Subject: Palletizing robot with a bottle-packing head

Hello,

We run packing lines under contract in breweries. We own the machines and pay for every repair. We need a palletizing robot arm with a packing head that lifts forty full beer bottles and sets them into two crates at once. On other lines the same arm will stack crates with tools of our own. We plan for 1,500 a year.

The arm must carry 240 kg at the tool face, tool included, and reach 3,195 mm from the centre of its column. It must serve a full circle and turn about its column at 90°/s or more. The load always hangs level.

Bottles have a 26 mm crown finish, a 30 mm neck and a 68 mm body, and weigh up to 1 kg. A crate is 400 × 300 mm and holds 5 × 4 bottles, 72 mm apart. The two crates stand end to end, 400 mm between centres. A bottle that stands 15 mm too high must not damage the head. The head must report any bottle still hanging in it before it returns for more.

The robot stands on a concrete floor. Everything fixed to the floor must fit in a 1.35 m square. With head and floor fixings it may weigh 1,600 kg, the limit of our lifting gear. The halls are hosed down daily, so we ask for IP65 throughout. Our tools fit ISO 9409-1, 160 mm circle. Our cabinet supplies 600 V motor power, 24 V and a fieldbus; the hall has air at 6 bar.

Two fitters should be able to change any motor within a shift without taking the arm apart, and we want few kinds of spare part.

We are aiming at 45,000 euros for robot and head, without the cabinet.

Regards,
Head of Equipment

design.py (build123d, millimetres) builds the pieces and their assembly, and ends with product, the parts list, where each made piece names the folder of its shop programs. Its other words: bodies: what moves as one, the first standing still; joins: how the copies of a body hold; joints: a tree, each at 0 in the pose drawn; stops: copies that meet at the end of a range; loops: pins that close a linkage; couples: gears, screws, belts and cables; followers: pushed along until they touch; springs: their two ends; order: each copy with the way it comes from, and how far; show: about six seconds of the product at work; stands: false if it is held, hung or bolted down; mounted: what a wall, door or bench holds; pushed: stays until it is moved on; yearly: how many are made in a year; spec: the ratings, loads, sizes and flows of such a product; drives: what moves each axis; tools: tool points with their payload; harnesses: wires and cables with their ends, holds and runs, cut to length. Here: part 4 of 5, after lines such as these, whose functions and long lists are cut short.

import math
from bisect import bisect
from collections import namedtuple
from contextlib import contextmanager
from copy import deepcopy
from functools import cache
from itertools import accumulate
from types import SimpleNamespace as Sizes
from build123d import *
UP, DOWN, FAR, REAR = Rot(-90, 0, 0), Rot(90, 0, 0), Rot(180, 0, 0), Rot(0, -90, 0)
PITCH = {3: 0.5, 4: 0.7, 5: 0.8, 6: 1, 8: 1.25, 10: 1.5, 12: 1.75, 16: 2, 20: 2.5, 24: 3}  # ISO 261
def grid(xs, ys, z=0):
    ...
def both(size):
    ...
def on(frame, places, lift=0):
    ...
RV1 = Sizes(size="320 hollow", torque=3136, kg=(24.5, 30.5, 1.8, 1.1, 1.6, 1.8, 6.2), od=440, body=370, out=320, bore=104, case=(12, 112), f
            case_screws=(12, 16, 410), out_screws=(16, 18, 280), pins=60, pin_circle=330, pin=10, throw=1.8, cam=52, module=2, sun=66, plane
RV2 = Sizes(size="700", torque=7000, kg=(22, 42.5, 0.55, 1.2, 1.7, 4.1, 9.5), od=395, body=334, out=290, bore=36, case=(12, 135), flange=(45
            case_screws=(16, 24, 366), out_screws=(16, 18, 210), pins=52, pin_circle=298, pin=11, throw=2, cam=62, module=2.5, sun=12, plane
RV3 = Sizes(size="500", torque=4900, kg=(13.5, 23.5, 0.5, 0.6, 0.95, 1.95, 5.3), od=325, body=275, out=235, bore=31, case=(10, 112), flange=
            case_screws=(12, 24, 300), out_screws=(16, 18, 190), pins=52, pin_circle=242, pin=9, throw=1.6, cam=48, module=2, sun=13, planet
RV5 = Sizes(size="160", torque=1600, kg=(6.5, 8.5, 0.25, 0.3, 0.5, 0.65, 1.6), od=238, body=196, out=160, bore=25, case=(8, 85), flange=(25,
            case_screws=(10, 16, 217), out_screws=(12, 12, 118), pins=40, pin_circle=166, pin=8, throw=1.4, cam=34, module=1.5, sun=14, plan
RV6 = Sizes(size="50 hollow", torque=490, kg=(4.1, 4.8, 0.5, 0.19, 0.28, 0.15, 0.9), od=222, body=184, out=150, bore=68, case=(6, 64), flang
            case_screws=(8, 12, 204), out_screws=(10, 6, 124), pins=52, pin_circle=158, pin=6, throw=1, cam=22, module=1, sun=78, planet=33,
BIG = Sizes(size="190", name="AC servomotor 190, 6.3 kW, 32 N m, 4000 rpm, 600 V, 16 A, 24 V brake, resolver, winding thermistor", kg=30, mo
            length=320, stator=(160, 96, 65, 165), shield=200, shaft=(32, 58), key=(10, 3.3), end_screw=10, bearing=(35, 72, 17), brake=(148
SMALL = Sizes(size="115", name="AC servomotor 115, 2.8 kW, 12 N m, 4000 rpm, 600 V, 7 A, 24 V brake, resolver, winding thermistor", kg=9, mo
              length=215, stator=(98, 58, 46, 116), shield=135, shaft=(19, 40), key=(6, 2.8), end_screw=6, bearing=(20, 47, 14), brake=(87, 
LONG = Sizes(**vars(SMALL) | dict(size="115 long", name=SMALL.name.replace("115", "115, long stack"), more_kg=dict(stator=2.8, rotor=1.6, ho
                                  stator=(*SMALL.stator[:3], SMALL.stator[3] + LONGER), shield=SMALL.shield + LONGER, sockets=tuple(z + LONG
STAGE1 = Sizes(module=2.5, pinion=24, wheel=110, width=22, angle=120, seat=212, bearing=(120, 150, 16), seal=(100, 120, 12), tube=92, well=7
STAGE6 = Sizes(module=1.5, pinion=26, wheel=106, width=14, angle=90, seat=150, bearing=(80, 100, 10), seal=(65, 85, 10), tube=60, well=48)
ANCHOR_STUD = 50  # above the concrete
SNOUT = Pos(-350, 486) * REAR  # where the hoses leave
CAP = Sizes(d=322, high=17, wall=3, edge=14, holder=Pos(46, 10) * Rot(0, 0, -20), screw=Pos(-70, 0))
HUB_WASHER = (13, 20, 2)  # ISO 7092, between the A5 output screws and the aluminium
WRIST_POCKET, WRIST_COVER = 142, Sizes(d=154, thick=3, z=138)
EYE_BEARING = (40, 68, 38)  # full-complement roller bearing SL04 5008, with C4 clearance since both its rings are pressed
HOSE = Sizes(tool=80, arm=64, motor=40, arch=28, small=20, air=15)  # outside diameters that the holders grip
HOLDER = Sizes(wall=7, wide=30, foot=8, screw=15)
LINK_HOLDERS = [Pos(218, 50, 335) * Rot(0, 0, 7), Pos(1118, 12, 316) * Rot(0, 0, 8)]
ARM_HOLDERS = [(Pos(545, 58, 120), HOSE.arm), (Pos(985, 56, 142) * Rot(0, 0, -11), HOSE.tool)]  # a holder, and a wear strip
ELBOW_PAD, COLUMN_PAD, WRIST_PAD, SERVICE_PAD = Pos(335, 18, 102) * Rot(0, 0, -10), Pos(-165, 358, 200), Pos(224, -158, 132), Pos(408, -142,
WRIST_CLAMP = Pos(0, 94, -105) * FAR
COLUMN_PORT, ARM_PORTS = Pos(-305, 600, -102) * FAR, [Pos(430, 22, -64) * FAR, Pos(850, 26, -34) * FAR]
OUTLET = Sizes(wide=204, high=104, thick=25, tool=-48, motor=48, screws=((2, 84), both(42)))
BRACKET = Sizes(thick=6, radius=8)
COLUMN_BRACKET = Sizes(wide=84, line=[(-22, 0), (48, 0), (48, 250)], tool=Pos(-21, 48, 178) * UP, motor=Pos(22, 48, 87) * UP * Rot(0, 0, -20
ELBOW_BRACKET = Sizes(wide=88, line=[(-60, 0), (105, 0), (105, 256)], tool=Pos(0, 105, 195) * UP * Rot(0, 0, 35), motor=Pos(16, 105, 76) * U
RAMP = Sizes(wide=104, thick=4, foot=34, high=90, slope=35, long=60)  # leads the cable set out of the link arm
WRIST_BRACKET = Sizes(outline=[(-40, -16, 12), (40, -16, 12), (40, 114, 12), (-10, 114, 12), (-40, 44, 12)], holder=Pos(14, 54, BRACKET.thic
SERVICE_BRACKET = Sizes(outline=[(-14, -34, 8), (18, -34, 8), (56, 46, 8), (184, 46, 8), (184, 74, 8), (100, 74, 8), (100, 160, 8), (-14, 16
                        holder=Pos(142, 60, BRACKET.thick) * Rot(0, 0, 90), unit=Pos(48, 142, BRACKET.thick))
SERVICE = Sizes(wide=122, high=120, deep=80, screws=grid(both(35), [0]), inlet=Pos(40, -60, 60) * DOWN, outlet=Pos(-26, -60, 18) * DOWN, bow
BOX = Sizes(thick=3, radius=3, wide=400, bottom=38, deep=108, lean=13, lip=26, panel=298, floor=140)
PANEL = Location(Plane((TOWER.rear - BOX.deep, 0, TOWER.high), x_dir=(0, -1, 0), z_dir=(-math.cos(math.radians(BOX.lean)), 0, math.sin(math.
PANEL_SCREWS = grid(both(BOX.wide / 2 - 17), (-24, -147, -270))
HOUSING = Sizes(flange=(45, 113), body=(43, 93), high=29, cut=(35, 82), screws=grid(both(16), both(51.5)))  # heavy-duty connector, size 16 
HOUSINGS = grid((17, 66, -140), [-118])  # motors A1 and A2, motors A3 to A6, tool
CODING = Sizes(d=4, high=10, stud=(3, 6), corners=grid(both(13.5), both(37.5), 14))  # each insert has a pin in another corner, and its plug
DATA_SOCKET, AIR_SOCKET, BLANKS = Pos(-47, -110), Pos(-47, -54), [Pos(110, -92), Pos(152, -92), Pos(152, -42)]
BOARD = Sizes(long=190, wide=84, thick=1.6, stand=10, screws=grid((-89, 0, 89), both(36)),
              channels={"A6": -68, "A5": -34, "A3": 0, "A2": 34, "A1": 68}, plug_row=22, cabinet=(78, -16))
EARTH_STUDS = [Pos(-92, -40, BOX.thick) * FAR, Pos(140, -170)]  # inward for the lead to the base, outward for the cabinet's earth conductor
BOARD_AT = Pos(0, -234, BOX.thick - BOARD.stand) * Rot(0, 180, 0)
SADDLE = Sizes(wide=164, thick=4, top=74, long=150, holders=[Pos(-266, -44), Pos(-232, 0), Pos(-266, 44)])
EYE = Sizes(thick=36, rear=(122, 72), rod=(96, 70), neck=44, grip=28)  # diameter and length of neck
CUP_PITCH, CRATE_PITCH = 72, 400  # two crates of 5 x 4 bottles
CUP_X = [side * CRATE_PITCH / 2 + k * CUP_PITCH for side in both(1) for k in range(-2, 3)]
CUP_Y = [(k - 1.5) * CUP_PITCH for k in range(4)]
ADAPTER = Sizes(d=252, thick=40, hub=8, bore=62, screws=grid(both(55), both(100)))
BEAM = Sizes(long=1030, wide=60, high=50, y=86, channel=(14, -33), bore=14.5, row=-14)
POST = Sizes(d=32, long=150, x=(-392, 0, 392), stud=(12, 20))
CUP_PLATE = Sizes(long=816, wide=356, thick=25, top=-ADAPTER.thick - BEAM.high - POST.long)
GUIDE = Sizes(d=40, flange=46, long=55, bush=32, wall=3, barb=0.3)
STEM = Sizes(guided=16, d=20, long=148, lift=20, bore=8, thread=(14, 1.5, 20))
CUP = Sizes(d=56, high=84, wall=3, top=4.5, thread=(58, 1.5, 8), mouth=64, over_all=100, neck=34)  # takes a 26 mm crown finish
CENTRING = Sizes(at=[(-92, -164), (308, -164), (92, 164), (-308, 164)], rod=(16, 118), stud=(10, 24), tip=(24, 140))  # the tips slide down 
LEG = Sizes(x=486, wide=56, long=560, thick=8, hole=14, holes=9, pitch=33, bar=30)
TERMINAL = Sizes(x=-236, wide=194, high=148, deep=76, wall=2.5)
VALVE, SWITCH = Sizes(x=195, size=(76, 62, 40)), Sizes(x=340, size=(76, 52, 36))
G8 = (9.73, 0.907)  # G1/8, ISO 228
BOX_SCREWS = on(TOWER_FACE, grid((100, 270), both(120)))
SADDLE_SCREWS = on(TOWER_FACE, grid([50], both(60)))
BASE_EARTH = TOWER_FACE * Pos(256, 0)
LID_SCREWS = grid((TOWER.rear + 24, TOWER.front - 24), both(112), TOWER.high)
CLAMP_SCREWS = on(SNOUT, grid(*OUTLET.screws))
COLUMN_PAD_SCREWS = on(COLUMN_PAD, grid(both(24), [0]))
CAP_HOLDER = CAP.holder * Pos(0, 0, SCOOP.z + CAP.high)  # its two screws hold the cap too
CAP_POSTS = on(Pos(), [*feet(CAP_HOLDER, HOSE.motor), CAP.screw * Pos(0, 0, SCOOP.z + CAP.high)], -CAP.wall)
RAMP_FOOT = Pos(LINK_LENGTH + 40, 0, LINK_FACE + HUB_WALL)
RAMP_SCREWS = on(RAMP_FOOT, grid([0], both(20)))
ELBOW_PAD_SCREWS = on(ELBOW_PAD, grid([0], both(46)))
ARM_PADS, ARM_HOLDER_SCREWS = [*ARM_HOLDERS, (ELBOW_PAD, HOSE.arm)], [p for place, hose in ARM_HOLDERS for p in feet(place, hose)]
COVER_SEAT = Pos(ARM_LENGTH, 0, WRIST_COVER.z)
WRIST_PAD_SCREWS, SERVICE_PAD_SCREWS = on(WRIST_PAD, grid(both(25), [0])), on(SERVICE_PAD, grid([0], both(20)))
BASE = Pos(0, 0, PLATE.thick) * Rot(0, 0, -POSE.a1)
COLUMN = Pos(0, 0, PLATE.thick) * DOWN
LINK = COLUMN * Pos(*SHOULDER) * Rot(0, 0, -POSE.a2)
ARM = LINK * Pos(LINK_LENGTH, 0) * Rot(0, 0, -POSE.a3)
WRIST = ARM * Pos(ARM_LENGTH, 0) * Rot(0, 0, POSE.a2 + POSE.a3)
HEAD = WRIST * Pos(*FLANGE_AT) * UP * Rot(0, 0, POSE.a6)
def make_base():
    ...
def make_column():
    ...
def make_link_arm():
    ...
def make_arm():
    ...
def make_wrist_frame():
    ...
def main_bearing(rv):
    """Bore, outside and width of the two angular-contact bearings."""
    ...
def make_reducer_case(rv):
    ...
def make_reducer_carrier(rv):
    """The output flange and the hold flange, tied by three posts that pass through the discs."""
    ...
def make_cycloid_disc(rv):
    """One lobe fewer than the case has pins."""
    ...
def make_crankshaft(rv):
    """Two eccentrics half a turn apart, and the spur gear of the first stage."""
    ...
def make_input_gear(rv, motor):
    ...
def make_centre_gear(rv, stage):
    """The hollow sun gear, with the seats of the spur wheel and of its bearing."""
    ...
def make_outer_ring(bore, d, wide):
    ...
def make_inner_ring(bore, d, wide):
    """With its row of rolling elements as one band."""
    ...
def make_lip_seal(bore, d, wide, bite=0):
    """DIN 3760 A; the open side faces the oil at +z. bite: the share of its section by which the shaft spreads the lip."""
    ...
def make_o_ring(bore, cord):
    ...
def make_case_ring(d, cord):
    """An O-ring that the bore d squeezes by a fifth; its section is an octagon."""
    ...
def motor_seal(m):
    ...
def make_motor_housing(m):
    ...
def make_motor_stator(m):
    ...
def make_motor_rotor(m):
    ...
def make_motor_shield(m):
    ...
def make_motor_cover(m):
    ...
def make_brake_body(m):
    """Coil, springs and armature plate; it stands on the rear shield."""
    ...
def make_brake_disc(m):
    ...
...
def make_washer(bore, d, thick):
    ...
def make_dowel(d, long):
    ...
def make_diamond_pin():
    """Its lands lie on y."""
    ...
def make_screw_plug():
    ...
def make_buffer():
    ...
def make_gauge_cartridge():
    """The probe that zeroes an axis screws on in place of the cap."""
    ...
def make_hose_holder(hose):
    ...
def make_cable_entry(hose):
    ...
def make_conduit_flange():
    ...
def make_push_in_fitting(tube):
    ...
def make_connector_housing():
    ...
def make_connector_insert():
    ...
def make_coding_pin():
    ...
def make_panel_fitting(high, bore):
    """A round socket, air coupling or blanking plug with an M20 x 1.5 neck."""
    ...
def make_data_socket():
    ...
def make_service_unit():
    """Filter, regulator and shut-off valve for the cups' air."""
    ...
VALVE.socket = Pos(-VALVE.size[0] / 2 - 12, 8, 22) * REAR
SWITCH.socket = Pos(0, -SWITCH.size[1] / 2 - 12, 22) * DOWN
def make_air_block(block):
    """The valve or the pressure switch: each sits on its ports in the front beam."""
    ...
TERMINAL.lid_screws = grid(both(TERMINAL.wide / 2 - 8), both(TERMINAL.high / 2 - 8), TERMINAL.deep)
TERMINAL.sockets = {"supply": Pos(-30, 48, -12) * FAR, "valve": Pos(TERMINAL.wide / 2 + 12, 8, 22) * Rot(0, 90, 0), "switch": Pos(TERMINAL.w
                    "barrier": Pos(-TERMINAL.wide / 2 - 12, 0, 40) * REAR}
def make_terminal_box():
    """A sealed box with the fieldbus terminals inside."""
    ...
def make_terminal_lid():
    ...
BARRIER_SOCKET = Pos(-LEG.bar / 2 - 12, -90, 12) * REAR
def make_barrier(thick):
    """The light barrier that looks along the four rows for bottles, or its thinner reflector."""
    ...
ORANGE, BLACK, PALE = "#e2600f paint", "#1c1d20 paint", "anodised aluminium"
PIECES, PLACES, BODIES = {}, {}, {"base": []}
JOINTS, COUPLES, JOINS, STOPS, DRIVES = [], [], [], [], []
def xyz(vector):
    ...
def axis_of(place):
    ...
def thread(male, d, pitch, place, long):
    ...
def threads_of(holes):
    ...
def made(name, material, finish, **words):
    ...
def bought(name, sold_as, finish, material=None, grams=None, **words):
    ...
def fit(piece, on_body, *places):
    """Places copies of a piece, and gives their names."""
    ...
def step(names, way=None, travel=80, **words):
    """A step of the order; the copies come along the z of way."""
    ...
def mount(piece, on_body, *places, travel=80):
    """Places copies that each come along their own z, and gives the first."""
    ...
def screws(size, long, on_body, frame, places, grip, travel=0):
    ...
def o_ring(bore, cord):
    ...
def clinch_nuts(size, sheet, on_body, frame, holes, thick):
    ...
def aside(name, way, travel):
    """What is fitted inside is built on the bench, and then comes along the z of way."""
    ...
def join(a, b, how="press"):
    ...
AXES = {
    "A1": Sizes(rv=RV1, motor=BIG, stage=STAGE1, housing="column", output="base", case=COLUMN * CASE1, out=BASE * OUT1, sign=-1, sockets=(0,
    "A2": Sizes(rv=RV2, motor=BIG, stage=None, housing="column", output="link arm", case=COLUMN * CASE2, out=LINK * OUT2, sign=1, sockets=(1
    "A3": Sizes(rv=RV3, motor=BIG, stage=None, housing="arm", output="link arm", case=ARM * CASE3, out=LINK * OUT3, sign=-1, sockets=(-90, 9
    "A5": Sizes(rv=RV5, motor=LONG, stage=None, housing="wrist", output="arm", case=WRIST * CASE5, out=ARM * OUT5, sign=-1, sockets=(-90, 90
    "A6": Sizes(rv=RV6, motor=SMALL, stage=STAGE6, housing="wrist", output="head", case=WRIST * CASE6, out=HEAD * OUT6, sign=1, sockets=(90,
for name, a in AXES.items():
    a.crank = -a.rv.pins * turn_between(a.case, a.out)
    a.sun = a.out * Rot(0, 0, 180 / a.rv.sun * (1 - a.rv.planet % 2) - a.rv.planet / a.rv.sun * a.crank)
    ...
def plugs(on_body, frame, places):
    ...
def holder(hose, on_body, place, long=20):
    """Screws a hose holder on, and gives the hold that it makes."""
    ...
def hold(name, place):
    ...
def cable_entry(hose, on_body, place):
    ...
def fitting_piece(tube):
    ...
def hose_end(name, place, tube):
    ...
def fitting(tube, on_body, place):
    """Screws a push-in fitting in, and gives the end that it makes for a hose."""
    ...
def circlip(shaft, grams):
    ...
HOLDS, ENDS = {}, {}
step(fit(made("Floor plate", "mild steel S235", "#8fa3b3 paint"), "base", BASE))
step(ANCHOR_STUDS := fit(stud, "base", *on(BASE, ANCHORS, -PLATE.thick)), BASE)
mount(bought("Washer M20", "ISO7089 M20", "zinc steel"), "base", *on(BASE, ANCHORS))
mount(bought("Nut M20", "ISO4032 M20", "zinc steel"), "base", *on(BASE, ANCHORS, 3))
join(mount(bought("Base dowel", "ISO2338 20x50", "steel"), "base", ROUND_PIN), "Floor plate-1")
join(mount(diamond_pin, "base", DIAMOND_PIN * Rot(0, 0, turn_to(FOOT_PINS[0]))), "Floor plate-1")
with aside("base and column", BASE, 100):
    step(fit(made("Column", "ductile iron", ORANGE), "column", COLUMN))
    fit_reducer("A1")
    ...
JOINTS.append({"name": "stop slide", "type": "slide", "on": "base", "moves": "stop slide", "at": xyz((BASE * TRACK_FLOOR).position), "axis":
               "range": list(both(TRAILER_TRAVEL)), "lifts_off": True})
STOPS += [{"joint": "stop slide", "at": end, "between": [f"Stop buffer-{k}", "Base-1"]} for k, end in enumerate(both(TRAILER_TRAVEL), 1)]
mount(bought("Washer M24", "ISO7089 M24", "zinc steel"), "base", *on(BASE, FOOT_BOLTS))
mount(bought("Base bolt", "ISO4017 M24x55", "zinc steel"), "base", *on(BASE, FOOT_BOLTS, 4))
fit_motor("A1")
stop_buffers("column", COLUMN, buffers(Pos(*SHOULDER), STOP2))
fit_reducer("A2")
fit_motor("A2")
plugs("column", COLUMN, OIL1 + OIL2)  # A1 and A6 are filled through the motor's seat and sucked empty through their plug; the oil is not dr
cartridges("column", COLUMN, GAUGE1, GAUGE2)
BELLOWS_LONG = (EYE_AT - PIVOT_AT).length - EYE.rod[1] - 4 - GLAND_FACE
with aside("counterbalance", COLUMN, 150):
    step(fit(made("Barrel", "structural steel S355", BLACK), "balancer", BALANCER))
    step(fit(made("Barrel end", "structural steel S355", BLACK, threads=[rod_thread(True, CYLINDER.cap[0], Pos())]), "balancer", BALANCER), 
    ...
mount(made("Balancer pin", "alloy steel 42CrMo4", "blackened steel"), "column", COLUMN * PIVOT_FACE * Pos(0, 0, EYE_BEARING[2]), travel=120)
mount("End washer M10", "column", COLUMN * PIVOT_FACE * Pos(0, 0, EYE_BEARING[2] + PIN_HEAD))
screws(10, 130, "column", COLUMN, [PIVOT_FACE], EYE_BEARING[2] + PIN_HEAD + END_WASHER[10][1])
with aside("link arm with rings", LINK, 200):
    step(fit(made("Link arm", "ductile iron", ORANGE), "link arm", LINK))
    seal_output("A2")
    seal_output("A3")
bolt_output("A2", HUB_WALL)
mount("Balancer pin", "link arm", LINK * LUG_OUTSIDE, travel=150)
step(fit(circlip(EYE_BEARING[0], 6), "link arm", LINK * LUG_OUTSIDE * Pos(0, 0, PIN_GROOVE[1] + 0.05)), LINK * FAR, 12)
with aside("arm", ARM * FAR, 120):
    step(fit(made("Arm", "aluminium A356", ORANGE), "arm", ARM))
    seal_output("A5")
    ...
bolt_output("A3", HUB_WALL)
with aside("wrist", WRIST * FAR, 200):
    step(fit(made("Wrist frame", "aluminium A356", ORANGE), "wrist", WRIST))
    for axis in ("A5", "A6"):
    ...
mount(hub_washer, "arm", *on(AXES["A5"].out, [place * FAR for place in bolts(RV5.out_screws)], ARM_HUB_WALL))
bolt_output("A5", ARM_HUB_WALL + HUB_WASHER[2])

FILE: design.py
mount(made("Wrist cover", "aluminium 5052-H32", ORANGE), "arm", ARM * COVER_SEAT)
screws(6, 12, "arm", ARM, [COVER_SEAT], WRIST_COVER.thick)

# ---------------------------------------------------------------- hose holders and cable entries, from the column to the wrist
mount(bought("Conduit flange", "twin flange for corrugated conduits 60 and 30", "black plastic", "PA6", 330), "column", COLUMN * SNOUT, travel=20)
screws(6, 35, "column", COLUMN, CLAMP_SCREWS, OUTLET.thick)
with aside("column bracket", COLUMN, 120):
    step(fit(made("Column bracket", "mild steel S235", BLACK), "column", COLUMN * COLUMN_PAD))
    for line in ("tool", "motor"):
        HOLDS[f"{line} outlet"] = hold("Conduit flange-1", COLUMN * SNOUT * Pos(getattr(OUTLET, line), 0, OUTLET.thick / 2))
        HOLDS[f"{line} column"] = holder(getattr(HOSE, line), "column", COLUMN * COLUMN_PAD * getattr(COLUMN_BRACKET, line), 14)
screws(10, 25, "column", COLUMN, COLUMN_PAD_SCREWS, BRACKET.thick)
HOLDS["column port"] = cable_entry(HOSE.arch, "column", COLUMN * COLUMN_PORT)
mount(made("Shoulder cap", "ABS", "#e2600f plastic"), "link arm", LINK, travel=120)
mount(bought("Washer M6", "ISO7089 M6", "zinc steel"), "link arm", *on(LINK, CAP_POSTS[2:], CAP.wall))
screws(6, 16, "link arm", LINK, CAP_POSTS[2:], CAP.wall + 1.6)
HOLDS["motor shoulder"] = holder(HOSE.motor, "link arm", LINK * CAP_HOLDER)
HOLDS["tool shoulder"], HOLDS["tool link"] = [holder(HOSE.tool, "link arm", LINK * place) for place in LINK_HOLDERS]
with aside("cable ramp", LINK, 160):
    step(fit(made("Cable ramp", "mild steel S235", BLACK), "link arm", LINK * RAMP_FOOT))
    clinch_nuts(6, "Cable ramp-1", "link arm", LINK * RAMP_FOOT, RAMP_HOLES, RAMP.thick)
screws(6, 16, "link arm", LINK, RAMP_SCREWS, RAMP.thick)
HOLDS["motor link"] = holder(HOSE.motor, "link arm", LINK * RAMP_FOOT * RAMP_HOLDER, 16)
with aside("elbow bracket", ARM, 60):
    step(fit(made("Elbow bracket", "mild steel S235", BLACK), "arm", ARM * ELBOW_PAD))
    for line in ("tool", "motor"):
        HOLDS[f"{line} elbow"] = holder(getattr(HOSE, line), "arm", ARM * ELBOW_PAD * getattr(ELBOW_BRACKET, line), 14)
screws(8, 20, "arm", ARM, ELBOW_PAD_SCREWS, BRACKET.thick)
HOLDS["tool arm"] = holder(HOSE.arm, "arm", ARM * ARM_HOLDERS[0][0])
mount(made("Wear strip", "acetal (POM)", "black plastic"), "arm", ARM * ARM_HOLDERS[1][0])
mount("Washer M6", "arm", *on(ARM, ARM_HOLDER_SCREWS[2:], HOLDER.foot))
screws(6, 20, "arm", ARM, ARM_HOLDER_SCREWS[2:], HOLDER.foot + 1.6)
HOLDS["arm in"], HOLDS["arm out"] = [cable_entry(HOSE.small, "arm", ARM * place) for place in ARM_PORTS]
HOLDS["wrist clamp"] = holder(HOSE.small, "wrist", WRIST * WRIST_CLAMP)
mount(made("Wrist bracket", "mild steel S235", BLACK), "wrist", WRIST * WRIST_PAD)
screws(8, 20, "wrist", WRIST, WRIST_PAD_SCREWS, BRACKET.thick)
HOLDS["wrist"] = holder(HOSE.arm, "wrist", WRIST * WRIST_PAD * WRIST_BRACKET.holder, 14)
UNIT = WRIST * SERVICE_PAD * SERVICE_BRACKET.unit
with aside("service unit", WRIST, 120):
    unit_threads = [*[thread(False, 6, 1, place * FAR, 13) for place in SERVICE.screws], *[thread(False, *G8, port, 9) for port in (SERVICE.inlet, SERVICE.outlet)]]
    step(fit(bought("Air service unit", "filter regulator G1/8 with shut-off valve, 6 to 2 bar", "#6d747c paint", "aluminium", 1400, threads=unit_threads), "wrist", UNIT))
    ENDS["regulator in"], ENDS["regulator out"] = [fitting(8, "wrist", UNIT * port) for port in (SERVICE.inlet, SERVICE.outlet)]
    step(fit(made("Service bracket", "mild steel S235", BLACK), "wrist", WRIST * SERVICE_PAD), WRIST * FAR)
    screws(6, 16, "wrist", UNIT, [place * FAR for place in SERVICE.screws], BRACKET.thick)
screws(8, 20, "wrist", WRIST, SERVICE_PAD_SCREWS, BRACKET.thick)
HOLDS["arch"] = holder(HOSE.arch, "wrist", WRIST * SERVICE_PAD * SERVICE_BRACKET.holder, 14)

# ---------------------------------------------------------------- connector box
FACE = BASE * PANEL
with aside("connector box", BASE * REAR, 60):
    step(fit(made("Connector box", "steel DC01", BLACK), "base", BASE))
    clinch_nuts(5, "Connector box-1", "base", BASE, TRAY_HOLES, BOX.thick)
screws(6, 12, "base", BASE, BOX_SCREWS, BOX.thick)
EARTH_POINTS = on(Pos(), [BASE * BASE_EARTH, *on(FACE, EARTH_STUDS)], BOX.thick)  # the coat is masked round them
earth_nut = bought("Earth nut", "ISO7040 M6", "zinc steel")
mount(bought("Base earth stud", "ROD M6x25", "zinc steel"), "base", EARTH_POINTS[0] * Pos(0, 0, 12), travel=30)
mount(earth_nut, "base", EARTH_POINTS[0], travel=20)
with aside("cable saddle", BASE * REAR, 360):
    step(fit(made("Cable saddle", "mild steel S235", BLACK), "base", BASE))
    clinch_nuts(6, "Cable saddle-1", "base", BASE, SADDLE_HOLES, SADDLE.thick)
    HOLDS["motor base"], HOLDS["column base"], HOLDS["tool base"] = [holder(hose, "base", BASE * place, 16) for place, hose in SADDLE_HOLDERS]
screws(6, 16, "base", BASE, SADDLE_SCREWS, BOX.thick + SADDLE.thick)
with aside("connector panel", BASE * REAR, 200):
    step(fit(made("Connector panel", "steel DC01", BLACK), "base", FACE))
    standoffs = fit(bought("Standoff", "STANDOFF M3x10", "zinc steel"), "base", *on(FACE, STANDOFFS))
    step(standoffs, FACE, 20)
    for standoff in standoffs:
        join(standoff, "Connector panel-1")
    clinch_nuts(4, "Connector panel-1", "base", FACE, PANEL_HOLES[:4 * len(HOUSINGS)], BOX.thick)
    for place in EARTH_POINTS[1:]:
        join(step(fit(bought("Panel earth stud", "STUD M6x16", "zinc steel"), "base", place * Pos(0, 0, -BOX.thick)), place * FAR, 20), "Connector panel-1")
        mount(earth_nut, "base", place, travel=20)
    connector = "heavy-duty bulkhead connector 16 B, 18 poles and earth, 690 V, 25 A"
    coding_thread = lambda male, place, more=0: thread(male, CODING.stud[0], PITCH[CODING.stud[0]], place, CODING.stud[1] + more)
    for place, corner in zip(on(FACE, HOUSINGS, BOX.thick), CODING.corners):
        step(fit(bought("Connector housing", connector, "#a9b4bd paint", "aluminium", 130), "base", place)
             + fit(bought("Connector insert", connector, "#b8b9b4 plastic", "PC", 90, threads=[coding_thread(False, p, 1) for p in CODING.corners]), "base", place), place, 30)
        screws(4, 10, "base", place, HOUSING.screws, 4)
        mount(bought("Coding pin", "coding pin M3 for heavy-duty inserts", "zinc steel", "steel", 1.3, threads=[coding_thread(True, Pos())]), "base", place * corner, travel=30)
    neck = [thread(True, 20, 1.5, Pos(), 14)]
    mount(bought("Data socket", "M23 panel receptacle, 12 poles, M20x1.5", "nickel", "brass", 60, threads=neck), "base", *on(FACE, [DATA_SOCKET], BOX.thick))
    mount(bought("Air coupling", "bulkhead air coupling for 8 mm tube, M20x1.5", "nickel", "brass", 60, threads=neck), "base", *on(FACE, [AIR_SOCKET], BOX.thick))
    mount(bought("Blanking plug", "blanking plug M20x1.5", "#a9b4bd plastic", "PA6", 9, threads=neck), "base", *on(FACE, BLANKS, BOX.thick))
    mount(bought("Panel nut", "lock nut M20x1.5", "nickel", "brass", 6, threads=[thread(False, 20, 1.5, FAR, 4)]), "base", *[FACE * place * FAR for place in (DATA_SOCKET, AIR_SOCKET, *BLANKS)], travel=20)
    mount(made("Resolver board", "FR4", "green"), "base", FACE * BOARD_AT, travel=20)
    screws(3, 6, "base", FACE * BOARD_AT, BOARD.screws, BOARD.thick)
screws(5, 10, "base", FACE, PANEL_SCREWS, BOX.thick)

# ---------------------------------------------------------------- packing head
BEAMS = [HEAD * Rot(0, 0, turn) * Pos(0, -BEAM.y, -ADAPTER.thick) for turn in (0, 180)]
DECK = HEAD * Pos(0, 0, CUP_PLATE.top)
with aside("head frame", HEAD * FAR, 40):
    step(fit(made("Head adapter", "aluminium 6061-T6", PALE), "head", HEAD))
    join(mount(bought("Tool dowel", "ISO2338 12x24", "steel"), "head", HEAD * TOOL_THREADS[0] * FAR * Pos(0, 0, -13)), "Head adapter-1")
    HOLDS["head"] = cable_entry(HOSE.arch, "head", HEAD * HEAD_PORT)
    for name, beam in zip(("Front beam", "Rear beam"), BEAMS):
        front = name == "Front beam"
        with aside(name.lower(), HEAD * FAR, 40):
            step(fit(made(name, "aluminium 6063-T6", PALE, threads=threads_of(beam_holes(front))), "head", beam))
            plugs("head", beam, [hole.place for hole in beam_holes(front)[:2]])
            mount(fitting_piece(6), "head", *on(beam, BEAM_PORTS), travel=12)
            ENDS[name] = fitting(8, "head", beam * cross_port(front))
    ENDS["valve in"] = fitting(8, "head", BEAMS[0] * SUPPLY_PORT)
    screws(10, 50, "head", HEAD, ADAPTER.screws, -ADAPTER.hub)
screws(12, 55, "head", HEAD, TOOL_SCREWS, ADAPTER.thick, 140)
step(fit(made("Post", "aluminium 6061-T6", PALE, threads=[thread(True, POST.stud[0], PITCH[POST.stud[0]], FAR, POST.stud[1])]), "head", *on(DECK, POSTS, POST.long)), HEAD * FAR)

# Each stem hangs by its circlip and rides up in its guide when its cup meets a bottle that stands wrong.
CUPS = on(DECK, grid(CUP_X, CUP_Y), GUIDE.wall)
cup_thread = lambda male: thread(male, *CUP.thread[:2], Pos(0, 0, RING_TOP), CUP.thread[2])
cup_copies = lambda piece, z: [fit(piece, f"cup {k}", place * Pos(0, 0, z))[0] for k, place in enumerate(CUPS, 1)]
with aside("cup plate", HEAD * FAR, 100):
    step(fit(made("Cup plate", "aluminium 6061-T6", PALE), "head", DECK))
    mount(made("Stem guide", "acetal (POM)", "black plastic"), "head", *on(DECK, grid(CUP_X, CUP_Y)))
    step(cup_copies(made("Stem", "aluminium 6061-T6", PALE, threads=[thread(True, *STEM.thread[:2], Pos(0, 0, -STEM.long), STEM.thread[2]), thread(False, *G8, Pos(), 8)]), 0), HEAD * FAR)
    stem_clips = cup_copies(circlip(STEM.guided, 0.7), -GUIDE.wall)
    step(stem_clips, HEAD, 12)
    stem_fittings = cup_copies(fitting_piece(6), 0)
    step(stem_fittings, HEAD, 12)
    step(cup_copies(made("Cup", "acetal (POM)", "black plastic", threads=[cup_thread(True)]), -STEM.long), HEAD * FAR)
    step(cup_copies(made("Membrane", "rubber NBR", "black rubber"), -STEM.long), HEAD * FAR)
    step(cup_copies(made("Cup nut", "aluminium 6061-T6", PALE, threads=threads_of(CUP_NUT_HOLES)), -STEM.long), HEAD * FAR)
    step(cup_copies(made("Mouth ring", "acetal (POM)", "#d5d6d0 plastic", threads=[cup_thread(False)]), -STEM.long), HEAD * FAR)
    tips = [Pos(*at, -CUP_PLATE.thick - CENTRING.rod[1]) for at in CENTRING.at]
    mount(made("Centring rod", "stainless steel 303", "stainless steel", threads=[thread(True, CENTRING.stud[0], PITCH[CENTRING.stud[0]], FAR, CENTRING.stud[1]), *threads_of(CENTRING_ROD_HOLES)]), "head", *[DECK * tip * FAR for tip in tips], travel=240)
    screws(8, 40, "head", DECK, [Pos(*at) for at in CENTRING.at], 0)
    step(fit(made("Centring tip", "acetal (POM)", "#d5d6d0 plastic", threads=threads_of(CENTRING_TIP_HOLES)), "head", *on(DECK, tips)), HEAD * FAR, 120)
screws(8, 40, "head", DECK, [post * FAR for post in POSTS], CUP_PLATE.thick)
for k, (place, top) in enumerate(zip(CUPS, stem_clips), 1):
    JOINTS.append({"name": f"cup {k}", "type": "slide", "on": "head", "moves": f"cup {k}", "at": xyz(place.position), "axis": [0, 0, 1], "range": [0, STEM.lift], "holds_by": "load"})
    STOPS += [{"joint": f"cup {k}", "at": 0, "between": [top, f"Stem guide-{k}"]}, {"joint": f"cup {k}", "at": STEM.lift, "between": [f"Stem-{k}", f"Stem guide-{k}"]}]
    join(f"Stem guide-{k}", "Cup plate-1", "snap")
    join(f"Stem guide-{k}", "Cup plate-1")
    join(f"Membrane-{k}", f"Cup nut-{k}")

BARS = [HEAD * Rot(0, 0, turn) * Pos(-LEG.x, 0, -ADAPTER.thick - BAR_DROP) for turn in (0, 180)]
for beam in BEAMS:
    mount(made("Leg", "aluminium 5052-H32", PALE), "head", *[beam * beam_front(x, 0) for x in both(LEG.x)])
    screws(8, 20, "head", beam, LEG_SCREWS, LEG.thick)
step(fit(made("Cross bar", "aluminium 6061-T6", PALE), "head", *BARS), HEAD * FAR)
for bar in BARS:
    screws(8, 20, "head", bar, [hole.place for hole in CROSS_BAR_HOLES[:2]], LEG.thick)
mount(bought("Light barrier", "retro-reflective light barrier, 4 beams, 24 V, M12", BLACK, "aluminium", 260), "head", BARS[0] * BAR_FACE)
screws(5, 30, "head", BARS[0] * BAR_FACE, BARRIER_SCREWS, 20)
mount(bought("Reflector", "reflector strip 230 x 30", "#b8b9b4 plastic", "acrylic", 70), "head", BARS[1] * BAR_FACE)
screws(5, 20, "head", BARS[1] * BAR_FACE, BARRIER_SCREWS, 10)
VALVE_AT, SWITCH_AT, TERMINAL_AT = [BEAMS[0] * beam_front(unit.x) for unit in (VALVE, SWITCH, TERMINAL)]
mount(o_ring(10, 2), "head", *on(VALVE_AT, VALVE.ports, 0.8), *on(SWITCH_AT, SWITCH.ports, 0.8))
mount(bought("Cup valve", "pneumatic solenoid valve 3/2 for sub-base, 24 V DC 3 W, M12", "#b9c0c4 paint", "aluminium", 380), "head", VALVE_AT)
screws(5, 50, "head", VALVE_AT, BLOCK_SCREWS, VALVE.size[2])
mount(bought("Pressure switch", "pressure switch 0 to 10 bar for sub-base, 24 V, M12", "#c9c8b4 paint", "aluminium", 240), "head", SWITCH_AT)
screws(5, 45, "head", SWITCH_AT, BLOCK_SCREWS, SWITCH.size[2])
lid_threads = [thread(False, 4, PITCH[4], place, 12) for place in TERMINAL.lid_screws]
mount(bought("Terminal box", "terminal box 194 x 148 x 80, IP65, with fieldbus terminals 24 V, 4 inputs, 2 outputs", "#c9c8b4 paint", "aluminium", 1100, threads=lid_threads), "head", TERMINAL_AT)
WIRED_AFTER = screws(6, 12, "head", TERMINAL_AT, TERMINAL_SCREWS, TERMINAL.wall)
mount(bought("Terminal box lid", "lid for terminal box 194 x 148", "#c9c8b4 paint", "aluminium", 290), "head", TERMINAL_AT)
screws(4, 12, "head", TERMINAL_AT, TERMINAL.lid_screws, 4)
step(fit(made("Box lid", "steel DC01", BLACK), "base", BASE), BASE * REAR, 240)
screws(6, 12, "base", BASE, LID_SCREWS, BOX.thick)

# ================================================================ wiring
# The cabinet, which is not drawn, holds the fuses, the five servo drives with their overload trips, the brake outputs and the stop circuit that cuts them.
#   600 V drives A1, A2 (16 A) and their 24 V brakes (1.3 A): first bulkhead connector, 6 x 4 cables of "Column cables"
#   600 V drives A3 (16 A), A5, A6 (7 A) and their brakes: second bulkhead connector, 6 x 4 and 6 x 1 cables of "Arm cables"
#   24 V, 0.7 A and RS-422: data socket, "Data lead", resolver board; it feeds each resolver and winding sensor by an 8 x 0.14 cable
#   24 V, 1 A and fieldbus: third bulkhead connector, "Tool supply", terminal box; it feeds the cup valve, pressure switch and light barrier
#   Air, 6 bar: coupling, service unit (2 bar), cup valve, the beams' channels, forty cup hoses
def via(frame, *points):
    return [xyz((frame * Pos(*point)).position) for point in points]


def end(name, by, place, **words):
    return {"on": name, "by": by, "at": xyz(place.position), "out": axis_of(place), "row": xyz(Plane(place).x_dir), **words}


def bulkhead(k):
    return end(f"Connector insert-{k + 1}", "ferrule", FACE * HOUSINGS[k] * Pos(0, 0, BOX.thick - 14) * FAR * Rot(0, 0, 90), pitch=4, keyed="by its coding pin")


def covered(cover, *way):
    return {"via": list(way), "cover": cover}

def harness(name, ends, runs, loose={}, **words):
    stations = {station for run in runs for station in (run["via"] if isinstance(run, dict) else run) if isinstance(station, str)}
    return {"name": name, "after": WIRED_AFTER, "ends": ends, "holds": {**{k: v for k, v in HOLDS.items() if k in stations}, **loose}, "runs": runs, **words}


def motor_harness(name, connector, axes, runs, loose={}):
    """Power and resolver cables of these axes, from a bulkhead connector and the resolver board."""
    ends, cables = {"panel": bulkhead(connector)}, []
    for k, axis in enumerate(axes):
        a = AXES[axis]
        amps, size, across = (16, 4, 13) if a.motor is BIG else (7, 1, 8.8)
        for use, pins, socket, place in zip(("power", "resolver"), (6, 8), a.socket_names, a.socket):
            ends[f"{axis} {use}"] = end(socket, f"M{a.motor.plug} {pins}", place * socket_mouth(a.motor), keyed="by the cable's length")
        ends[f"{axis} board"] = {"board": "Resolver board-1", "ref": f"J{list(BOARD.channels).index(axis) + 1}", "keyed": "labelled with the axis"}
        power = (("U", "black", amps), ("V", "brown", amps), ("W", "grey", amps), ("PE", "green-yellow", 0), ("BRAKE_P", "red 1 mm2", 1.3), ("BRAKE_N", "blue 1 mm2", 1.3))
        signals = zip(("EXC_P", "EXC_N", *[f"{axis}_{n}" for n in ("SIN_P", "SIN_N", "COS_P", "COS_N", "TEMP")], "GND"), ("white", "brown", "green", "yellow", "grey", "pink", "red", "blue"))
        cables += [{"kind": f"6x{size} screened robot cable", "d": across, "from": "panel", "to": f"{axis} power",
                    "cores": [[f"{axis}_{net}", str(6 * k + pin), str(pin), colour, load] for pin, (net, colour, load) in enumerate(power, 1)]},
                   {"kind": "8x0.14 screened robot cable", "from": f"{axis} board", "to": f"{axis} resolver", "cores": [[net, str(pin), str(pin), colour, 0.05] for pin, (net, colour) in enumerate(signals, 1)]}]
    return harness(name, ends, runs, loose, cables=cables)


def air_hose(tube, start, finish, colour="blue"):
    return {"kind": f"{colour} PU hose {tube}x{tube - 2}", "d": tube, "from": start, "to": finish}


def sensor_lead(name, socket, place, long, *points):
    ends = {"box": end("Terminal box-1", "M12 4", TERMINAL_AT * TERMINAL.sockets[socket], keyed="labelled"), "unit": end(f"{name}-1", "M12 4", place, keyed="labelled")}
    cores = [["+24V", "1", "1", "brown", 0.15], ["0V", "3", "3", "blue", 0.15], [socket.upper(), "4", "4", "black", 0.15]]
    return harness(f"{name} lead", ends, [["box", long, *via(HEAD, *points), "unit"]], cables=[{"kind": "3x0.25 cable", "from": "box", "to": "unit", "cores": cores}])


def cup_hose(k):
    """From a stem to the port above it: the outer rows take the first of each pair of ports."""
    x, y, _ = grid(CUP_X, CUP_Y)[k].position
    rear = y > 0
    port = 2 * CUP_X.index(-x if rear else x) + (abs(y) < CUP_PITCH)
    ends = {"beam": hose_end(f"Push-in fitting 6-{rear * len(BEAM_PORTS) + port + 1}", BEAMS[rear] * BEAM_PORTS[port], 6), "cup": hose_end(stem_fittings[k], CUPS[k], 6)}
    return harness(f"Cup hose {k + 1}", ends, [["beam", 126, "cup"]], cables=[air_hose(6, "beam", "cup", "black")])


HARNESSES = [
    motor_harness("Column cables", 0, ("A1", "A2"), [
        ["panel", 290, "column base"], ["A1 board", 285, "column base"], ["A2 board", 275, "column base"],
        covered("braid", "column base", 1180, *via(BASE, (-90, 0, 105)), *via(COLUMN, (18, 240, 0), (18, 450, 10), (0, 590, 40), (-100, 655, 48), (-230, 630, 40), (-300, 602, -30)), "column port"),
        ["column port", 405, *via(COLUMN, (-295, 565, -215), (-230, 505, -265), (-150, 515, -262)), "A1 power"],
        ["column port", 285, *via(COLUMN, (-285, 590, -195), (-215, 565, -228)), "A1 resolver"],
        ["column port", 800, *via(COLUMN, (-300, 585, -240), (-190, 530, -350), (0, 480, -360), (165, 475, -345)), "A2 power"],
        ["column port", 810, *via(COLUMN, (-305, 600, -245), (-190, 550, -365), (0, 510, -380), (170, 520, -388)), "A2 resolver"]]),
    motor_harness("Arm cables", 1, ("A3", "A5", "A6"), [
        ["panel", 255, "motor base"], ["A3 board", 245, "motor base"], ["A5 board", 240, "motor base"], ["A6 board", 240, "motor base"],
        covered("braid", "motor base", 1100, *via(BASE, (-100, -35, 105)), *via(COLUMN, (-18, 240, 14), (-16, 450, 20), (-50, 545, 44), (-140, 560, 50), (-250, 500, 48)), "motor outlet"),
        covered("conduit 30", "motor outlet", 680, *via(COLUMN, (-460, 480, 90), (-490, 468, 170), (-450, 455, 250), (-330, 440, 270)), "motor column"),
        covered("conduit 30", "motor column", 720, *via(COLUMN, (60, 432, 320), (200, 450, 315), (300, 520, 300), (335, 620, 285)), "motor shoulder"),
        covered("conduit 30", "motor shoulder", 1295, *via(LINK, (130, -15, 277), (220, -20, 270), (700, 10, 220), (1150, 0, 210)), "motor link"),
        covered("conduit 30", "motor link", 700, *via(LINK, (1420, -5, 330), (1505, -100, 340), (1475, -270, 235)), "motor elbow"),
        covered("braid", "motor elbow", 300, *via(ARM, (450, 146, 160), (482, 172, 70)), "fork"),
        ["fork", 570, *via(ARM, (430, 160, -220), (280, 130, -305)), "A3 power"],
        ["fork", 572, *via(ARM, (440, 160, -240), (290, 130, -350)), "A3 resolver"],
        covered("braid", "fork", 340, *via(ARM, (468, 145, -160), (442, 55, -170)), "arm in"),
        covered("braid", "arm in", 600, *via(ARM, (470, 22, 45), (640, 24, 70), (810, 26, 65)), "arm out"),
        covered("braid", "arm out", 570, *via(ARM, (890, 45, -150), (1030, 130, -165), (1170, 135, -130)), "wrist clamp"),
        ["wrist clamp", 375, *via(WRIST, (105, 80, -150), (145, 62, -285)), "A5 power"],
        ["wrist clamp", 425, *via(WRIST, (125, 66, -150), (170, 50, -320)), "A5 resolver"],
        ["wrist clamp", 350, *via(WRIST, (80, 105, -160), (110, 105, -240), (175, 92, -262)), "A6 power"],
        ["wrist clamp", 295, *via(WRIST, (90, 118, -145), (130, 125, -200), (180, 120, -212)), "A6 resolver"]],
        {"fork": {"at": via(ARM, (480, 172, -50))[0], "along": axis_of(ARM)}}),
    harness("Tool supply",
            {"panel": bulkhead(2), "air": end("Air coupling-1", "fitting", FACE * AIR_SOCKET * Pos(0, 0, BOX.thick - 14) * FAR),
             "box": end("Terminal box-1", "M12 5", TERMINAL_AT * TERMINAL.sockets["supply"]), **{name: ENDS[name] for name in ("regulator in", "regulator out", "valve in")}}, [
        ["panel", 280, *via(BASE, (-400, 100, 160)), "tool base"], ["air", 295, *via(BASE, (-400, 47, 190)), "tool base"],
        covered("braid", "tool base", 1100, *via(BASE, (-100, 35, 105)), *via(COLUMN, (-8, 240, -24), (-8, 450, -20), (-20, 560, 15), (-110, 605, 40), (-220, 535, 5), (-280, 490, -40)), "tool outlet"),
        covered("conduit 60", "tool outlet", 800, *via(COLUMN, (-490, 482, 10), (-545, 474, 165), (-490, 462, 320), (-350, 455, 378)), "tool column"),
        covered("conduit 60", "tool column", 810, *via(COLUMN, (-36, 432, 380), (120, 425, 384), (240, 480, 386), (285, 590, 386), (245, 695, 384)), "tool shoulder"),
        covered("conduit 60", "tool shoulder", 903, "tool link"),
        covered("conduit 60", "tool link", 740, *via(LINK, (1270, 5, 385), (1385, -85, 420), (1440, -240, 395)), "tool elbow"),
        ["tool elbow", 268, "tool arm"],
        covered("conduit 48", "tool arm", 935, *via(ARM, (765, 66, 175), (946, 70, 186), (1024, 60, 189), (1150, 20, 189), (1270, -80, 185)), "wrist"),
        ["wrist", 410, *via(WRIST, (358, -155, 175), (450, -200, 150), (494, -160, 114)), "regulator in"],
        ["wrist", 460, *via(WRIST, (350, -160, 175), (490, -215, 110)), "arch"],
        ["regulator out", 280, *via(WRIST, (440, -160, 75), (500, -185, 72)), "arch"],
        covered("conduit 20", "arch", 905, *via(WRIST, (543, 68, 65), (487, 147, 50), (409, 171, 30), (320, 130, 8), (282, 0, 0), (280, -150, 0)), "head"),
        ["head", 330, *via(HEAD, (40, 0, -115), (110, 30, -105), (168, 30, -60)), "valve in"],
        ["head", 420, *via(HEAD, (-40, 0, -115), (-150, 10, -100), (-225, 25, -45), (-262, -10, -17)), "box"]],
        cables=[air_hose(8, "air", "regulator in"), air_hose(8, "regulator out", "valve in"),
                {"kind": "5x0.34 screened robot cable", "from": "panel", "to": "box",
                 "cores": [[net, str(pin), str(pin), colour, amps] for pin, (net, colour, amps) in
                           enumerate((("PE", "green-yellow", 0), ("+24V", "red", 1), ("0V", "black", 1), ("CAN_H", "white", 0.05), ("CAN_L", "blue", 0.05)), 1)]}]),
    harness("Data lead", {"board": {"board": "Resolver board-1", "ref": "J6"}, "socket": end("Data socket-1", "solder", FACE * DATA_SOCKET * Pos(0, 0, BOX.thick - 14) * FAR, pitch=2.5)},
            [covered("twisted", "board", 215, *via(FACE, (-85, -215, -70), (-65, -140, -65)), "socket")], after="Screw M3x6-1",
            wires=[[net, f"board.{pin}", f"socket.{pin}", f"AWG24 {colour}", amps] for pin, (net, colour, amps) in
                   enumerate((("+24V_IN", "red", 0.7), ("GND", "black", 0.7), ("TX_P", "green", 0.05), ("TX_N", "yellow", 0.05), ("RX_P", "white", 0.05), ("RX_N", "brown", 0.05)), 1)]),
    harness("Earth lead", {name: {"on": stud, "by": "ring M6", "at": xyz(place.position), "out": xyz(-Plane(FACE).x_dir), "row": axis_of(place)}
                           for name, stud, place in zip(("base", "panel"), ("Base earth stud-1", "Panel earth stud-1"), EARTH_POINTS)},
            [["base", 240, *via(FACE, (-150, -45, -95), (-155, -42, -25)), "panel"]], wires=[["PE", "base.1", "panel.1", "6 mm2 green-yellow"]]),
    sensor_lead("Cup valve", "valve", VALVE_AT * VALVE.socket, 200),
    sensor_lead("Pressure switch", "switch", SWITCH_AT * SWITCH.socket, 475, (100, -160, -135), (290, -145, -185)),
    sensor_lead("Light barrier", "barrier", BARS[0] * BAR_FACE * BARRIER_SOCKET, 495, (-435, -145, -110), (-455, -100, -350)),
    harness("Link hose", {name: ENDS[name] for name in ("Front beam", "Rear beam")}, [["Front beam", 108, "Rear beam"]], cables=[air_hose(8, "Front beam", "Rear beam")]),
    *[cup_hose(k) for k in range(len(CUPS))]]


def copies(piece, shape):
    return [place * shape for place in PLACES[piece]]


if __name__ == "__main__":
    assembly = Compound(children=[
        *copies("Floor plate", make_floor_plate()),  # Floor plate
        *copies("Anchor stud", make_dowel(20, ANCHOR_STUD)),  # Anchor stud
        *copies("Washer M20", make_washer(21, 37, 3)),  # Washer M20
        *copies("Nut M20", make_nut(20, 30, 18)),  # Nut M20
        *copies("Base dowel", make_dowel(20, 50)),  # Base dowel
        *copies("Base diamond pin", make_diamond_pin()),  # Base diamond pin
        *copies("Column", make_column()),  # Column
        *copies("A1 tube seal", make_lip_seal(*STAGE1.seal, 0.11)),  # A1 tube seal
        *copies("A1 centre bearing outer ring", make_outer_ring(*STAGE1.bearing)),  # A1 centre bearing outer ring
        *copies("A1 centre bearing inner ring", make_inner_ring(*STAGE1.bearing)),  # A1 centre bearing inner ring
        *copies("A1 reducer case", make_reducer_case(RV1)),  # A1 reducer case
        *copies("A1 reducer carrier", make_reducer_carrier(RV1)),  # A1 reducer carrier
        *copies("A1 centre gear", make_centre_gear(RV1, STAGE1)),  # A1 centre gear
        *copies("A1 main bearing outer ring", make_outer_ring(*main_bearing(RV1))),  # A1 main bearing outer ring
        *copies("A1 main bearing inner ring", make_inner_ring(*main_bearing(RV1))),  # A1 main bearing inner ring
        *copies("A1 output seal", make_lip_seal(RV1.out, main_bearing(RV1)[1], 8)),  # A1 output seal
        *copies("A1 case O-ring", make_case_ring(RV1.body, 3)),  # A1 case O-ring
        *copies("A1 crankshaft", make_crankshaft(RV1)),  # A1 crankshaft
        *copies("A1 cycloid disc", make_cycloid_disc(RV1)),  # A1 cycloid disc
        *copies("A1 spur wheel", make_spur_wheel(RV1, STAGE1)),  # A1 spur wheel
        *copies("Stop dog", make_stop_dog()),  # Stop dog
        *copies("Base", make_base()),  # Base
        *copies("Stop slide", make_stop_slide()),  # Stop slide
        *copies("A1 cable tube", make_cable_tube(STAGE1)),  # A1 cable tube
        *copies("O-ring 114x3", make_o_ring(114, 3)),  # O-ring 114x3
        *copies("Washer M24", make_washer(25, 44, 4)),  # Washer M24
        *copies("Base bolt", make_bolt(24, 55)),  # Base bolt
        *copies("Motor 190 stator", make_motor_stator(BIG)),  # Motor 190 stator
        *copies("Motor 190 rotor", make_motor_rotor(BIG)),  # Motor 190 rotor
        *copies("Motor 190 housing", make_motor_housing(BIG)),  # Motor 190 housing
        *copies("Motor 190 rear shield", make_motor_shield(BIG)),  # Motor 190 rear shield
        *copies("Motor 190 cover", make_motor_cover(BIG)),  # Motor 190 cover
        *copies("Motor 190 brake", make_brake_body(BIG)),  # Motor 190 brake
        *copies("Motor 190 resolver stator", make_resolver_stator(BIG)),  # Motor 190 resolver stator
        *copies("Motor 190 brake disc", make_brake_disc(BIG)),  # Motor 190 brake disc
        *copies("Motor 190 resolver rotor", make_resolver_rotor(BIG)),  # Motor 190 resolver rotor
        *copies("Motor 190 bearing outer ring", make_outer_ring(*BIG.bearing)),  # Motor 190 bearing outer ring
        *copies("Motor 190 bearing inner ring", make_inner_ring(*BIG.bearing)),  # Motor 190 bearing inner ring
        *copies("Motor 190 shaft seal", make_lip_seal(*motor_seal(BIG))),  # Motor 190 shaft seal
        *copies("Motor 190 socket", make_motor_socket(BIG)),  # Motor 190 socket
        *copies("O-ring 174x3", make_o_ring(174, 3)),  # O-ring 174x3
        *copies("A1 pinion", make_pinion(RV1, STAGE1, BIG)),  # A1 pinion
        *copies("End washer M10", make_end_washer(10)),  # End washer M10
        *copies("Stop buffer", make_buffer()),  # Stop buffer
        *copies("A2 reducer case", make_reducer_case(RV2)),  # A2 reducer case
        *copies("A2 reducer carrier", make_reducer_carrier(RV2)),  # A2 reducer carrier
        *copies("A2 input gear", make_input_gear(RV2, BIG)),  # A2 input gear
        *copies("A2 main bearing outer ring", make_outer_ring(*main_bearing(RV2))),  # A2 main bearing outer ring
        *copies("A2 main bearing inner ring", make_inner_ring(*main_bearing(RV2))),  # A2 main bearing inner ring
        *copies("A2 output seal", make_lip_seal(RV2.out, main_bearing(RV2)[1], 8)),  # A2 output seal
        *copies("A2 case O-ring", make_case_ring(RV2.body, 3)),  # A2 case O-ring
        *copies("A2 crankshaft", make_crankshaft(RV2)),  # A2 crankshaft
        *copies("A2 cycloid disc", make_cycloid_disc(RV2)),  # A2 cycloid disc
        *copies("Screw plug", make_screw_plug()),  # Screw plug
        *copies("Gauge cartridge", make_gauge_cartridge()),  # Gauge cartridge
        *copies("Barrel", make_barrel()),  # Barrel
        *copies("Barrel end", make_barrel_end()),  # Barrel end
        *copies("Rear eye", make_eye(*EYE.rear)),  # Rear eye
        *copies("Eye bearing outer ring", make_outer_ring(*EYE_BEARING[:2], EYE.thick)),  # Eye bearing outer ring
        *copies("Eye bearing inner ring", make_inner_ring(*EYE_BEARING)),  # Eye bearing inner ring
        *copies("Piston rod", make_piston_rod()),  # Piston rod
        *copies("O-ring 21x2.5", make_o_ring(21, 2.5)),  # O-ring 21x2.5
        *copies("Piston", make_piston()),  # Piston
        *copies("Piston seal", make_piston_seal()),  # Piston seal
        *copies("Manifold", make_manifold()),  # Manifold
        *copies("Gland", make_gland()),  # Gland
        *copies("Rod seal", make_lip_seal(*ROD_SEAL, 0.15)),  # Rod seal
        *copies("O-ring 55x3", make_o_ring(55, 3)),  # O-ring 55x3
        *copies("O-ring 57x3", make_o_ring(57, 3)),  # O-ring 57x3
        *copies("Bellows", make_bellows(BELLOWS_LONG)),  # Bellows
        *copies("Rod eye", make_eye(*EYE.rod)),  # Rod eye
        *copies("Accumulator", make_accumulator()),  # Accumulator
        *copies("Pressure gauge", make_pressure_gauge()),  # Pressure gauge
        *copies("Gauge dial", make_gauge_dial()),  # Gauge dial
        *copies("Balancer pin", make_balancer_pin()),  # Balancer pin
        *copies("Link arm", make_link_arm()),  # Link arm
        *copies("O-ring 44x3", make_o_ring(44, 3)),  # O-ring 44x3
        *copies("Circlip 40", make_circlip(40)),  # Circlip 40
        *copies("Arm", make_arm()),  # Arm
        *copies("A3 reducer case", make_reducer_case(RV3)),  # A3 reducer case
        *copies("A3 reducer carrier", make_reducer_carrier(RV3)),  # A3 reducer carrier
        *copies("A3 input gear", make_input_gear(RV3, BIG)),  # A3 input gear
        *copies("A3 main bearing outer ring", make_outer_ring(*main_bearing(RV3))),  # A3 main bearing outer ring
        *copies("A3 main bearing inner ring", make_inner_ring(*main_bearing(RV3))),  # A3 main bearing inner ring
        *copies("A3 output seal", make_lip_seal(RV3.out, main_bearing(RV3)[1], 8)),  # A3 output seal
        *copies("A3 case O-ring", make_case_ring(RV3.body, 3)),  # A3 case O-ring
        *copies("A3 crankshaft", make_crankshaft(RV3)),  # A3 crankshaft
        *copies("A3 cycloid disc", make_cycloid_disc(RV3)),  # A3 cycloid disc
        *copies("Wrist frame", make_wrist_frame()),  # Wrist frame
        *copies("A5 reducer case", make_reducer_case(RV5)),  # A5 reducer case
        *copies("A5 reducer carrier", make_reducer_carrier(RV5)),  # A5 reducer carrier
        *copies("A5 input gear", make_input_gear(RV5, LONG)),  # A5 input gear
        *copies("A5 main bearing outer ring", make_outer_ring(*main_bearing(RV5))),  # A5 main bearing outer ring
        *copies("A5 main bearing inner ring", make_inner_ring(*main_bearing(RV5))),  # A5 main bearing inner ring
        *copies("A5 output seal", make_lip_seal(RV5.out, main_bearing(RV5)[1], 8)),  # A5 output seal
        *copies("A5 case O-ring", make_case_ring(RV5.body, 3)),  # A5 case O-ring
        *copies("A5 crankshaft", make_crankshaft(RV5)),  # A5 crankshaft
        *copies("A5 cycloid disc", make_cycloid_disc(RV5)),  # A5 cycloid disc
        *copies("Motor 115 long stator", make_motor_stator(LONG)),  # Motor 115 long stator
        *copies("Motor 115 long rotor", make_motor_rotor(LONG)),  # Motor 115 long rotor
        *copies("Motor 115 long housing", make_motor_housing(LONG)),  # Motor 115 long housing
        *copies("Motor 115 long rear shield", make_motor_shield(LONG)),  # Motor 115 long rear shield
        *copies("Motor 115 long cover", make_motor_cover(LONG)),  # Motor 115 long cover
        *copies("Motor 115 long brake", make_brake_body(LONG)),  # Motor 115 long brake
        *copies("Motor 115 long resolver stator", make_resolver_stator(LONG)),  # Motor 115 long resolver stator
        *copies("Motor 115 long brake disc", make_brake_disc(LONG)),  # Motor 115 long brake disc
        *copies("Motor 115 long resolver rotor", make_resolver_rotor(LONG)),  # Motor 115 long resolver rotor
        *copies("Motor 115 long bearing outer ring", make_outer_ring(*LONG.bearing)),  # Motor 115 long bearing outer ring
        *copies("Motor 115 long bearing inner ring", make_inner_ring(*LONG.bearing)),  # Motor 115 long bearing inner ring
        *copies("Motor 115 long shaft seal", make_lip_seal(*motor_seal(LONG))),  # Motor 115 long shaft seal
        *copies("Motor 115 long socket", make_motor_socket(LONG)),  # Motor 115 long socket
        *copies("O-ring 89x3", make_o_ring(89, 3)),  # O-ring 89x3
        *copies("A6 tube seal", make_lip_seal(*STAGE6.seal, 0.11)),  # A6 tube seal
        *copies("A6 centre bearing outer ring", make_outer_ring(*STAGE6.bearing)),  # A6 centre bearing outer ring
        *copies("A6 centre bearing inner ring", make_inner_ring(*STAGE6.bearing)),  # A6 centre bearing inner ring
        *copies("A6 reducer case", make_reducer_case(RV6)),  # A6 reducer case
        *copies("A6 reducer carrier", make_reducer_carrier(RV6)),  # A6 reducer carrier
        *copies("A6 centre gear", make_centre_gear(RV6, STAGE6)),  # A6 centre gear
        *copies("A6 main bearing outer ring", make_outer_ring(*main_bearing(RV6))),  # A6 main bearing outer ring
        *copies("A6 main bearing inner ring", make_inner_ring(*main_bearing(RV6))),  # A6 main bearing inner ring
        *copies("A6 output seal", make_lip_seal(RV6.out, main_bearing(RV6)[1], 8)),  # A6 output seal
        *copies("A6 case O-ring", make_case_ring(RV6.body, 3)),  # A6 case O-ring
        *copies("A6 crankshaft", make_crankshaft(RV6)),  # A6 crankshaft
        *copies("A6 cycloid disc", make_cycloid_disc(RV6)),  # A6 cycloid disc
        *copies("A6 spur wheel", make_spur_wheel(RV6, STAGE6)),  # A6 spur wheel
        *copies("Motor 115 stator", make_motor_stator(SMALL)),  # Motor 115 stator
        *copies("Motor 115 rotor", make_motor_rotor(SMALL)),  # Motor 115 rotor
        *copies("Motor 115 housing", make_motor_housing(SMALL)),  # Motor 115 housing
        *copies("Motor 115 rear shield", make_motor_shield(SMALL)),  # Motor 115 rear shield
        *copies("Motor 115 cover", make_motor_cover(SMALL)),  # Motor 115 cover
        *copies("Motor 115 brake", make_brake_body(SMALL)),  # Motor 115 brake
        *copies("Motor 115 resolver stator", make_resolver_stator(SMALL)),  # Motor 115 resolver stator
        *copies("Motor 115 brake disc", make_brake_disc(SMALL)),  # Motor 115 brake disc
        *copies("Motor 115 resolver rotor", make_resolver_rotor(SMALL)),  # Motor 115 resolver rotor
        *copies("Motor 115 bearing outer ring", make_outer_ring(*SMALL.bearing)),  # Motor 115 bearing outer ring
        *copies("Motor 115 bearing inner ring", make_inner_ring(*SMALL.bearing)),  # Motor 115 bearing inner ring
        *copies("Motor 115 shaft seal", make_lip_seal(*motor_seal(SMALL))),  # Motor 115 shaft seal
        *copies("Motor 115 socket", make_motor_socket(SMALL)),  # Motor 115 socket
        *copies("A6 pinion", make_pinion(RV6, STAGE6, SMALL)),  # A6 pinion
        *copies("End washer M6", make_end_washer(6)),  # End washer M6
        *copies("Tool flange", make_tool_flange()),  # Tool flange
        *copies("A6 cable tube", make_cable_tube(STAGE6)),  # A6 cable tube
        *copies("O-ring 79x3", make_o_ring(79, 3)),  # O-ring 79x3
        *copies("Wrist cover", make_wrist_cover()),  # Wrist cover
        *copies("Conduit flange", make_conduit_flange()),  # Conduit flange
        *copies("Column bracket", make_column_bracket()),  # Column bracket
        *copies("Hose holder 80", make_hose_holder(80)),  # Hose holder 80
        *copies("Hose holder 40", make_hose_holder(40)),  # Hose holder 40
        *copies("Cable entry 28", make_cable_entry(28)),  # Cable entry 28
        *copies("Shoulder cap", make_shoulder_cap()),  # Shoulder cap
        *copies("Washer M6", make_washer(6.4, 12, 1.6)),  # Washer M6
        *copies("Hardened washer M12", make_washer(*HUB_WASHER)),  # Hardened washer M12
        *copies("Cable ramp", make_cable_ramp()),  # Cable ramp
        *copies("Clinch nut M6", make_clinch_nut(6)),  # Clinch nut M6
        *copies("Elbow bracket", make_elbow_bracket()),  # Elbow bracket
        *copies("Hose holder 64", make_hose_holder(64)),  # Hose holder 64
        *copies("Wear strip", make_wear_strip()),  # Wear strip

        *copies("Cable entry 20", make_cable_entry(20)),  # Cable entry 20
        *copies("Hose holder 20", make_hose_holder(20)),  # Hose holder 20
        *copies("Wrist bracket", make_wrist_bracket()),  # Wrist bracket
        *copies("Air service unit", make_service_unit()),  # Air service unit
        *copies("Push-in fitting 8", make_push_in_fitting(8)),  # Push-in fitting 8
        *copies("Service bracket", make_service_bracket()),  # Service bracket
        *copies("Hose holder 28", make_hose_holder(28)),  # Hose holder 28
        *copies("Connector box", make_connector_box()),  # Connector box
        *copies("Clinch nut M5", make_clinch_nut(5)),  # Clinch nut M5
        *copies("Base earth stud", make_stud(6, 0, -25)),  # Base earth stud
        *copies("Earth nut", make_lock_nut()),  # Earth nut
        *copies("Cable saddle", make_cable_saddle()),  # Cable saddle
        *copies("Hose holder 15", make_hose_holder(15)),  # Hose holder 15
        *copies("Connector panel", make_connector_panel()),  # Connector panel
        *copies("Standoff", make_washer(3, 4.2, BOARD.stand)),  # Standoff
        *copies("Clinch nut M4", make_clinch_nut(4)),  # Clinch nut M4
        *copies("Panel earth stud", make_stud(6, 0, 16)),  # Panel earth stud
        *copies("Connector housing", make_connector_housing()),  # Connector housing
        *copies("Connector insert", make_connector_insert()),  # Connector insert
        *copies("Coding pin", make_coding_pin()),  # Coding pin
        *copies("Data socket", make_data_socket()),  # Data socket
        *copies("Air coupling", make_panel_fitting(12, 6)),  # Air coupling
        *copies("Blanking plug", make_panel_fitting(5, 0)),  # Blanking plug
        *copies("Panel nut", make_nut(20, 24, 4)),  # Panel nut
        *copies("Resolver board", make_resolver_board()),  # Resolver board
        *copies("Head adapter", make_head_adapter()),  # Head adapter
        *copies("Tool dowel", make_dowel(12, 24)),  # Tool dowel
        *copies("Front beam", make_beam(True)),  # Front beam
        *copies("Push-in fitting 6", make_push_in_fitting(6)),  # Push-in fitting 6
        *copies("Rear beam", make_beam(False)),  # Rear beam
        *copies("Post", make_post()),  # Post
        *copies("Cup plate", make_cup_plate()),  # Cup plate
        *copies("Stem guide", make_stem_guide()),  # Stem guide
        *copies("Stem", make_stem()),  # Stem
        *copies("Circlip 16", make_circlip(16)),  # Circlip 16
        *copies("Cup", make_cup()),  # Cup
        *copies("Membrane", make_membrane()),  # Membrane
        *copies("Cup nut", make_cup_nut()),  # Cup nut
        *copies("Mouth ring", make_mouth_ring()),  # Mouth ring
        *copies("Centring rod", make_centring_rod()),  # Centring rod
        *copies("Centring tip", make_centring_tip()),  # Centring tip
        *copies("Leg", make_leg()),  # Leg
        *copies("Cross bar", make_cross_bar()),  # Cross bar
        *copies("Light barrier", make_barrier(20)),  # Light barrier
        *copies("Reflector", make_barrier(10)),  # Reflector
        *copies("O-ring 10x2", make_o_ring(10, 2)),  # O-ring 10x2
        *copies("Cup valve", make_air_block(VALVE)),  # Cup valve
        *copies("Pressure switch", make_air_block(SWITCH)),  # Pressure switch
        *copies("Terminal box", make_terminal_box()),  # Terminal box
        *copies("Terminal box lid", make_terminal_lid()),  # Terminal box lid
        *copies("Box lid", make_box_lid()),  # Box lid
        *copies("Screw M3x6", make_screw(3, 6)),  # Screw M3x6
        *copies("Screw M4x10", make_screw(4, 10)),  # Screw M4x10
        *copies("Screw M4x12", make_screw(4, 12)),  # Screw M4x12
        *copies("Screw M5x10", make_screw(5, 10)),  # Screw M5x10
        *copies("Screw M5x20", make_screw(5, 20)),  # Screw M5x20
        *copies("Screw M5x30", make_screw(5, 30)),  # Screw M5x30
        *copies("Screw M5x45", make_screw(5, 45)),  # Screw M5x45
        *copies("Screw M5x50", make_screw(5, 50)),  # Screw M5x50
        *copies("Screw M6x12", make_screw(6, 12)),  # Screw M6x12
        *copies("Screw M6x14", make_screw(6, 14)),  # Screw M6x14
        *copies("Screw M6x16", make_screw(6, 16)),  # Screw M6x16
        *copies("Screw M6x20", make_screw(6, 20)),  # Screw M6x20
        *copies("Screw M6x30", make_screw(6, 30)),  # Screw M6x30
        *copies("Screw M6x35", make_screw(6, 35)),  # Screw M6x35
        *copies("Screw M8x20", make_screw(8, 20)),  # Screw M8x20
        *copies("Screw M8x25", make_screw(8, 25)),  # Screw M8x25
        *copies("Screw M8x35", make_screw(8, 35)),  # Screw M8x35
        *copies("Screw M8x40", make_screw(8, 40)),  # Screw M8x40
        *copies("Screw M8x75", make_screw(8, 75)),  # Screw M8x75
        *copies("Screw M10x25", make_screw(10, 25)),  # Screw M10x25
        *copies("Screw M10x45", make_screw(10, 45)),  # Screw M10x45
        *copies("Screw M10x50", make_screw(10, 50)),  # Screw M10x50
        *copies("Screw M10x130", make_screw(10, 130)),  # Screw M10x130
        *copies("Screw M12x35", make_screw(12, 35)),  # Screw M12x35
        *copies("Screw M12x50", make_screw(12, 50)),  # Screw M12x50
        *copies("Screw M12x55", make_screw(12, 55)),  # Screw M12x55
        *copies("Screw M12x60", make_screw(12, 60)),  # Screw M12x60
        *copies("Screw M12x65", make_screw(12, 65)),  # Screw M12x65
        *copies("Screw M16x60", make_screw(16, 60)),  # Screw M16x60
        *copies("Screw M16x65", make_screw(16, 65)),  # Screw M16x65
    ])
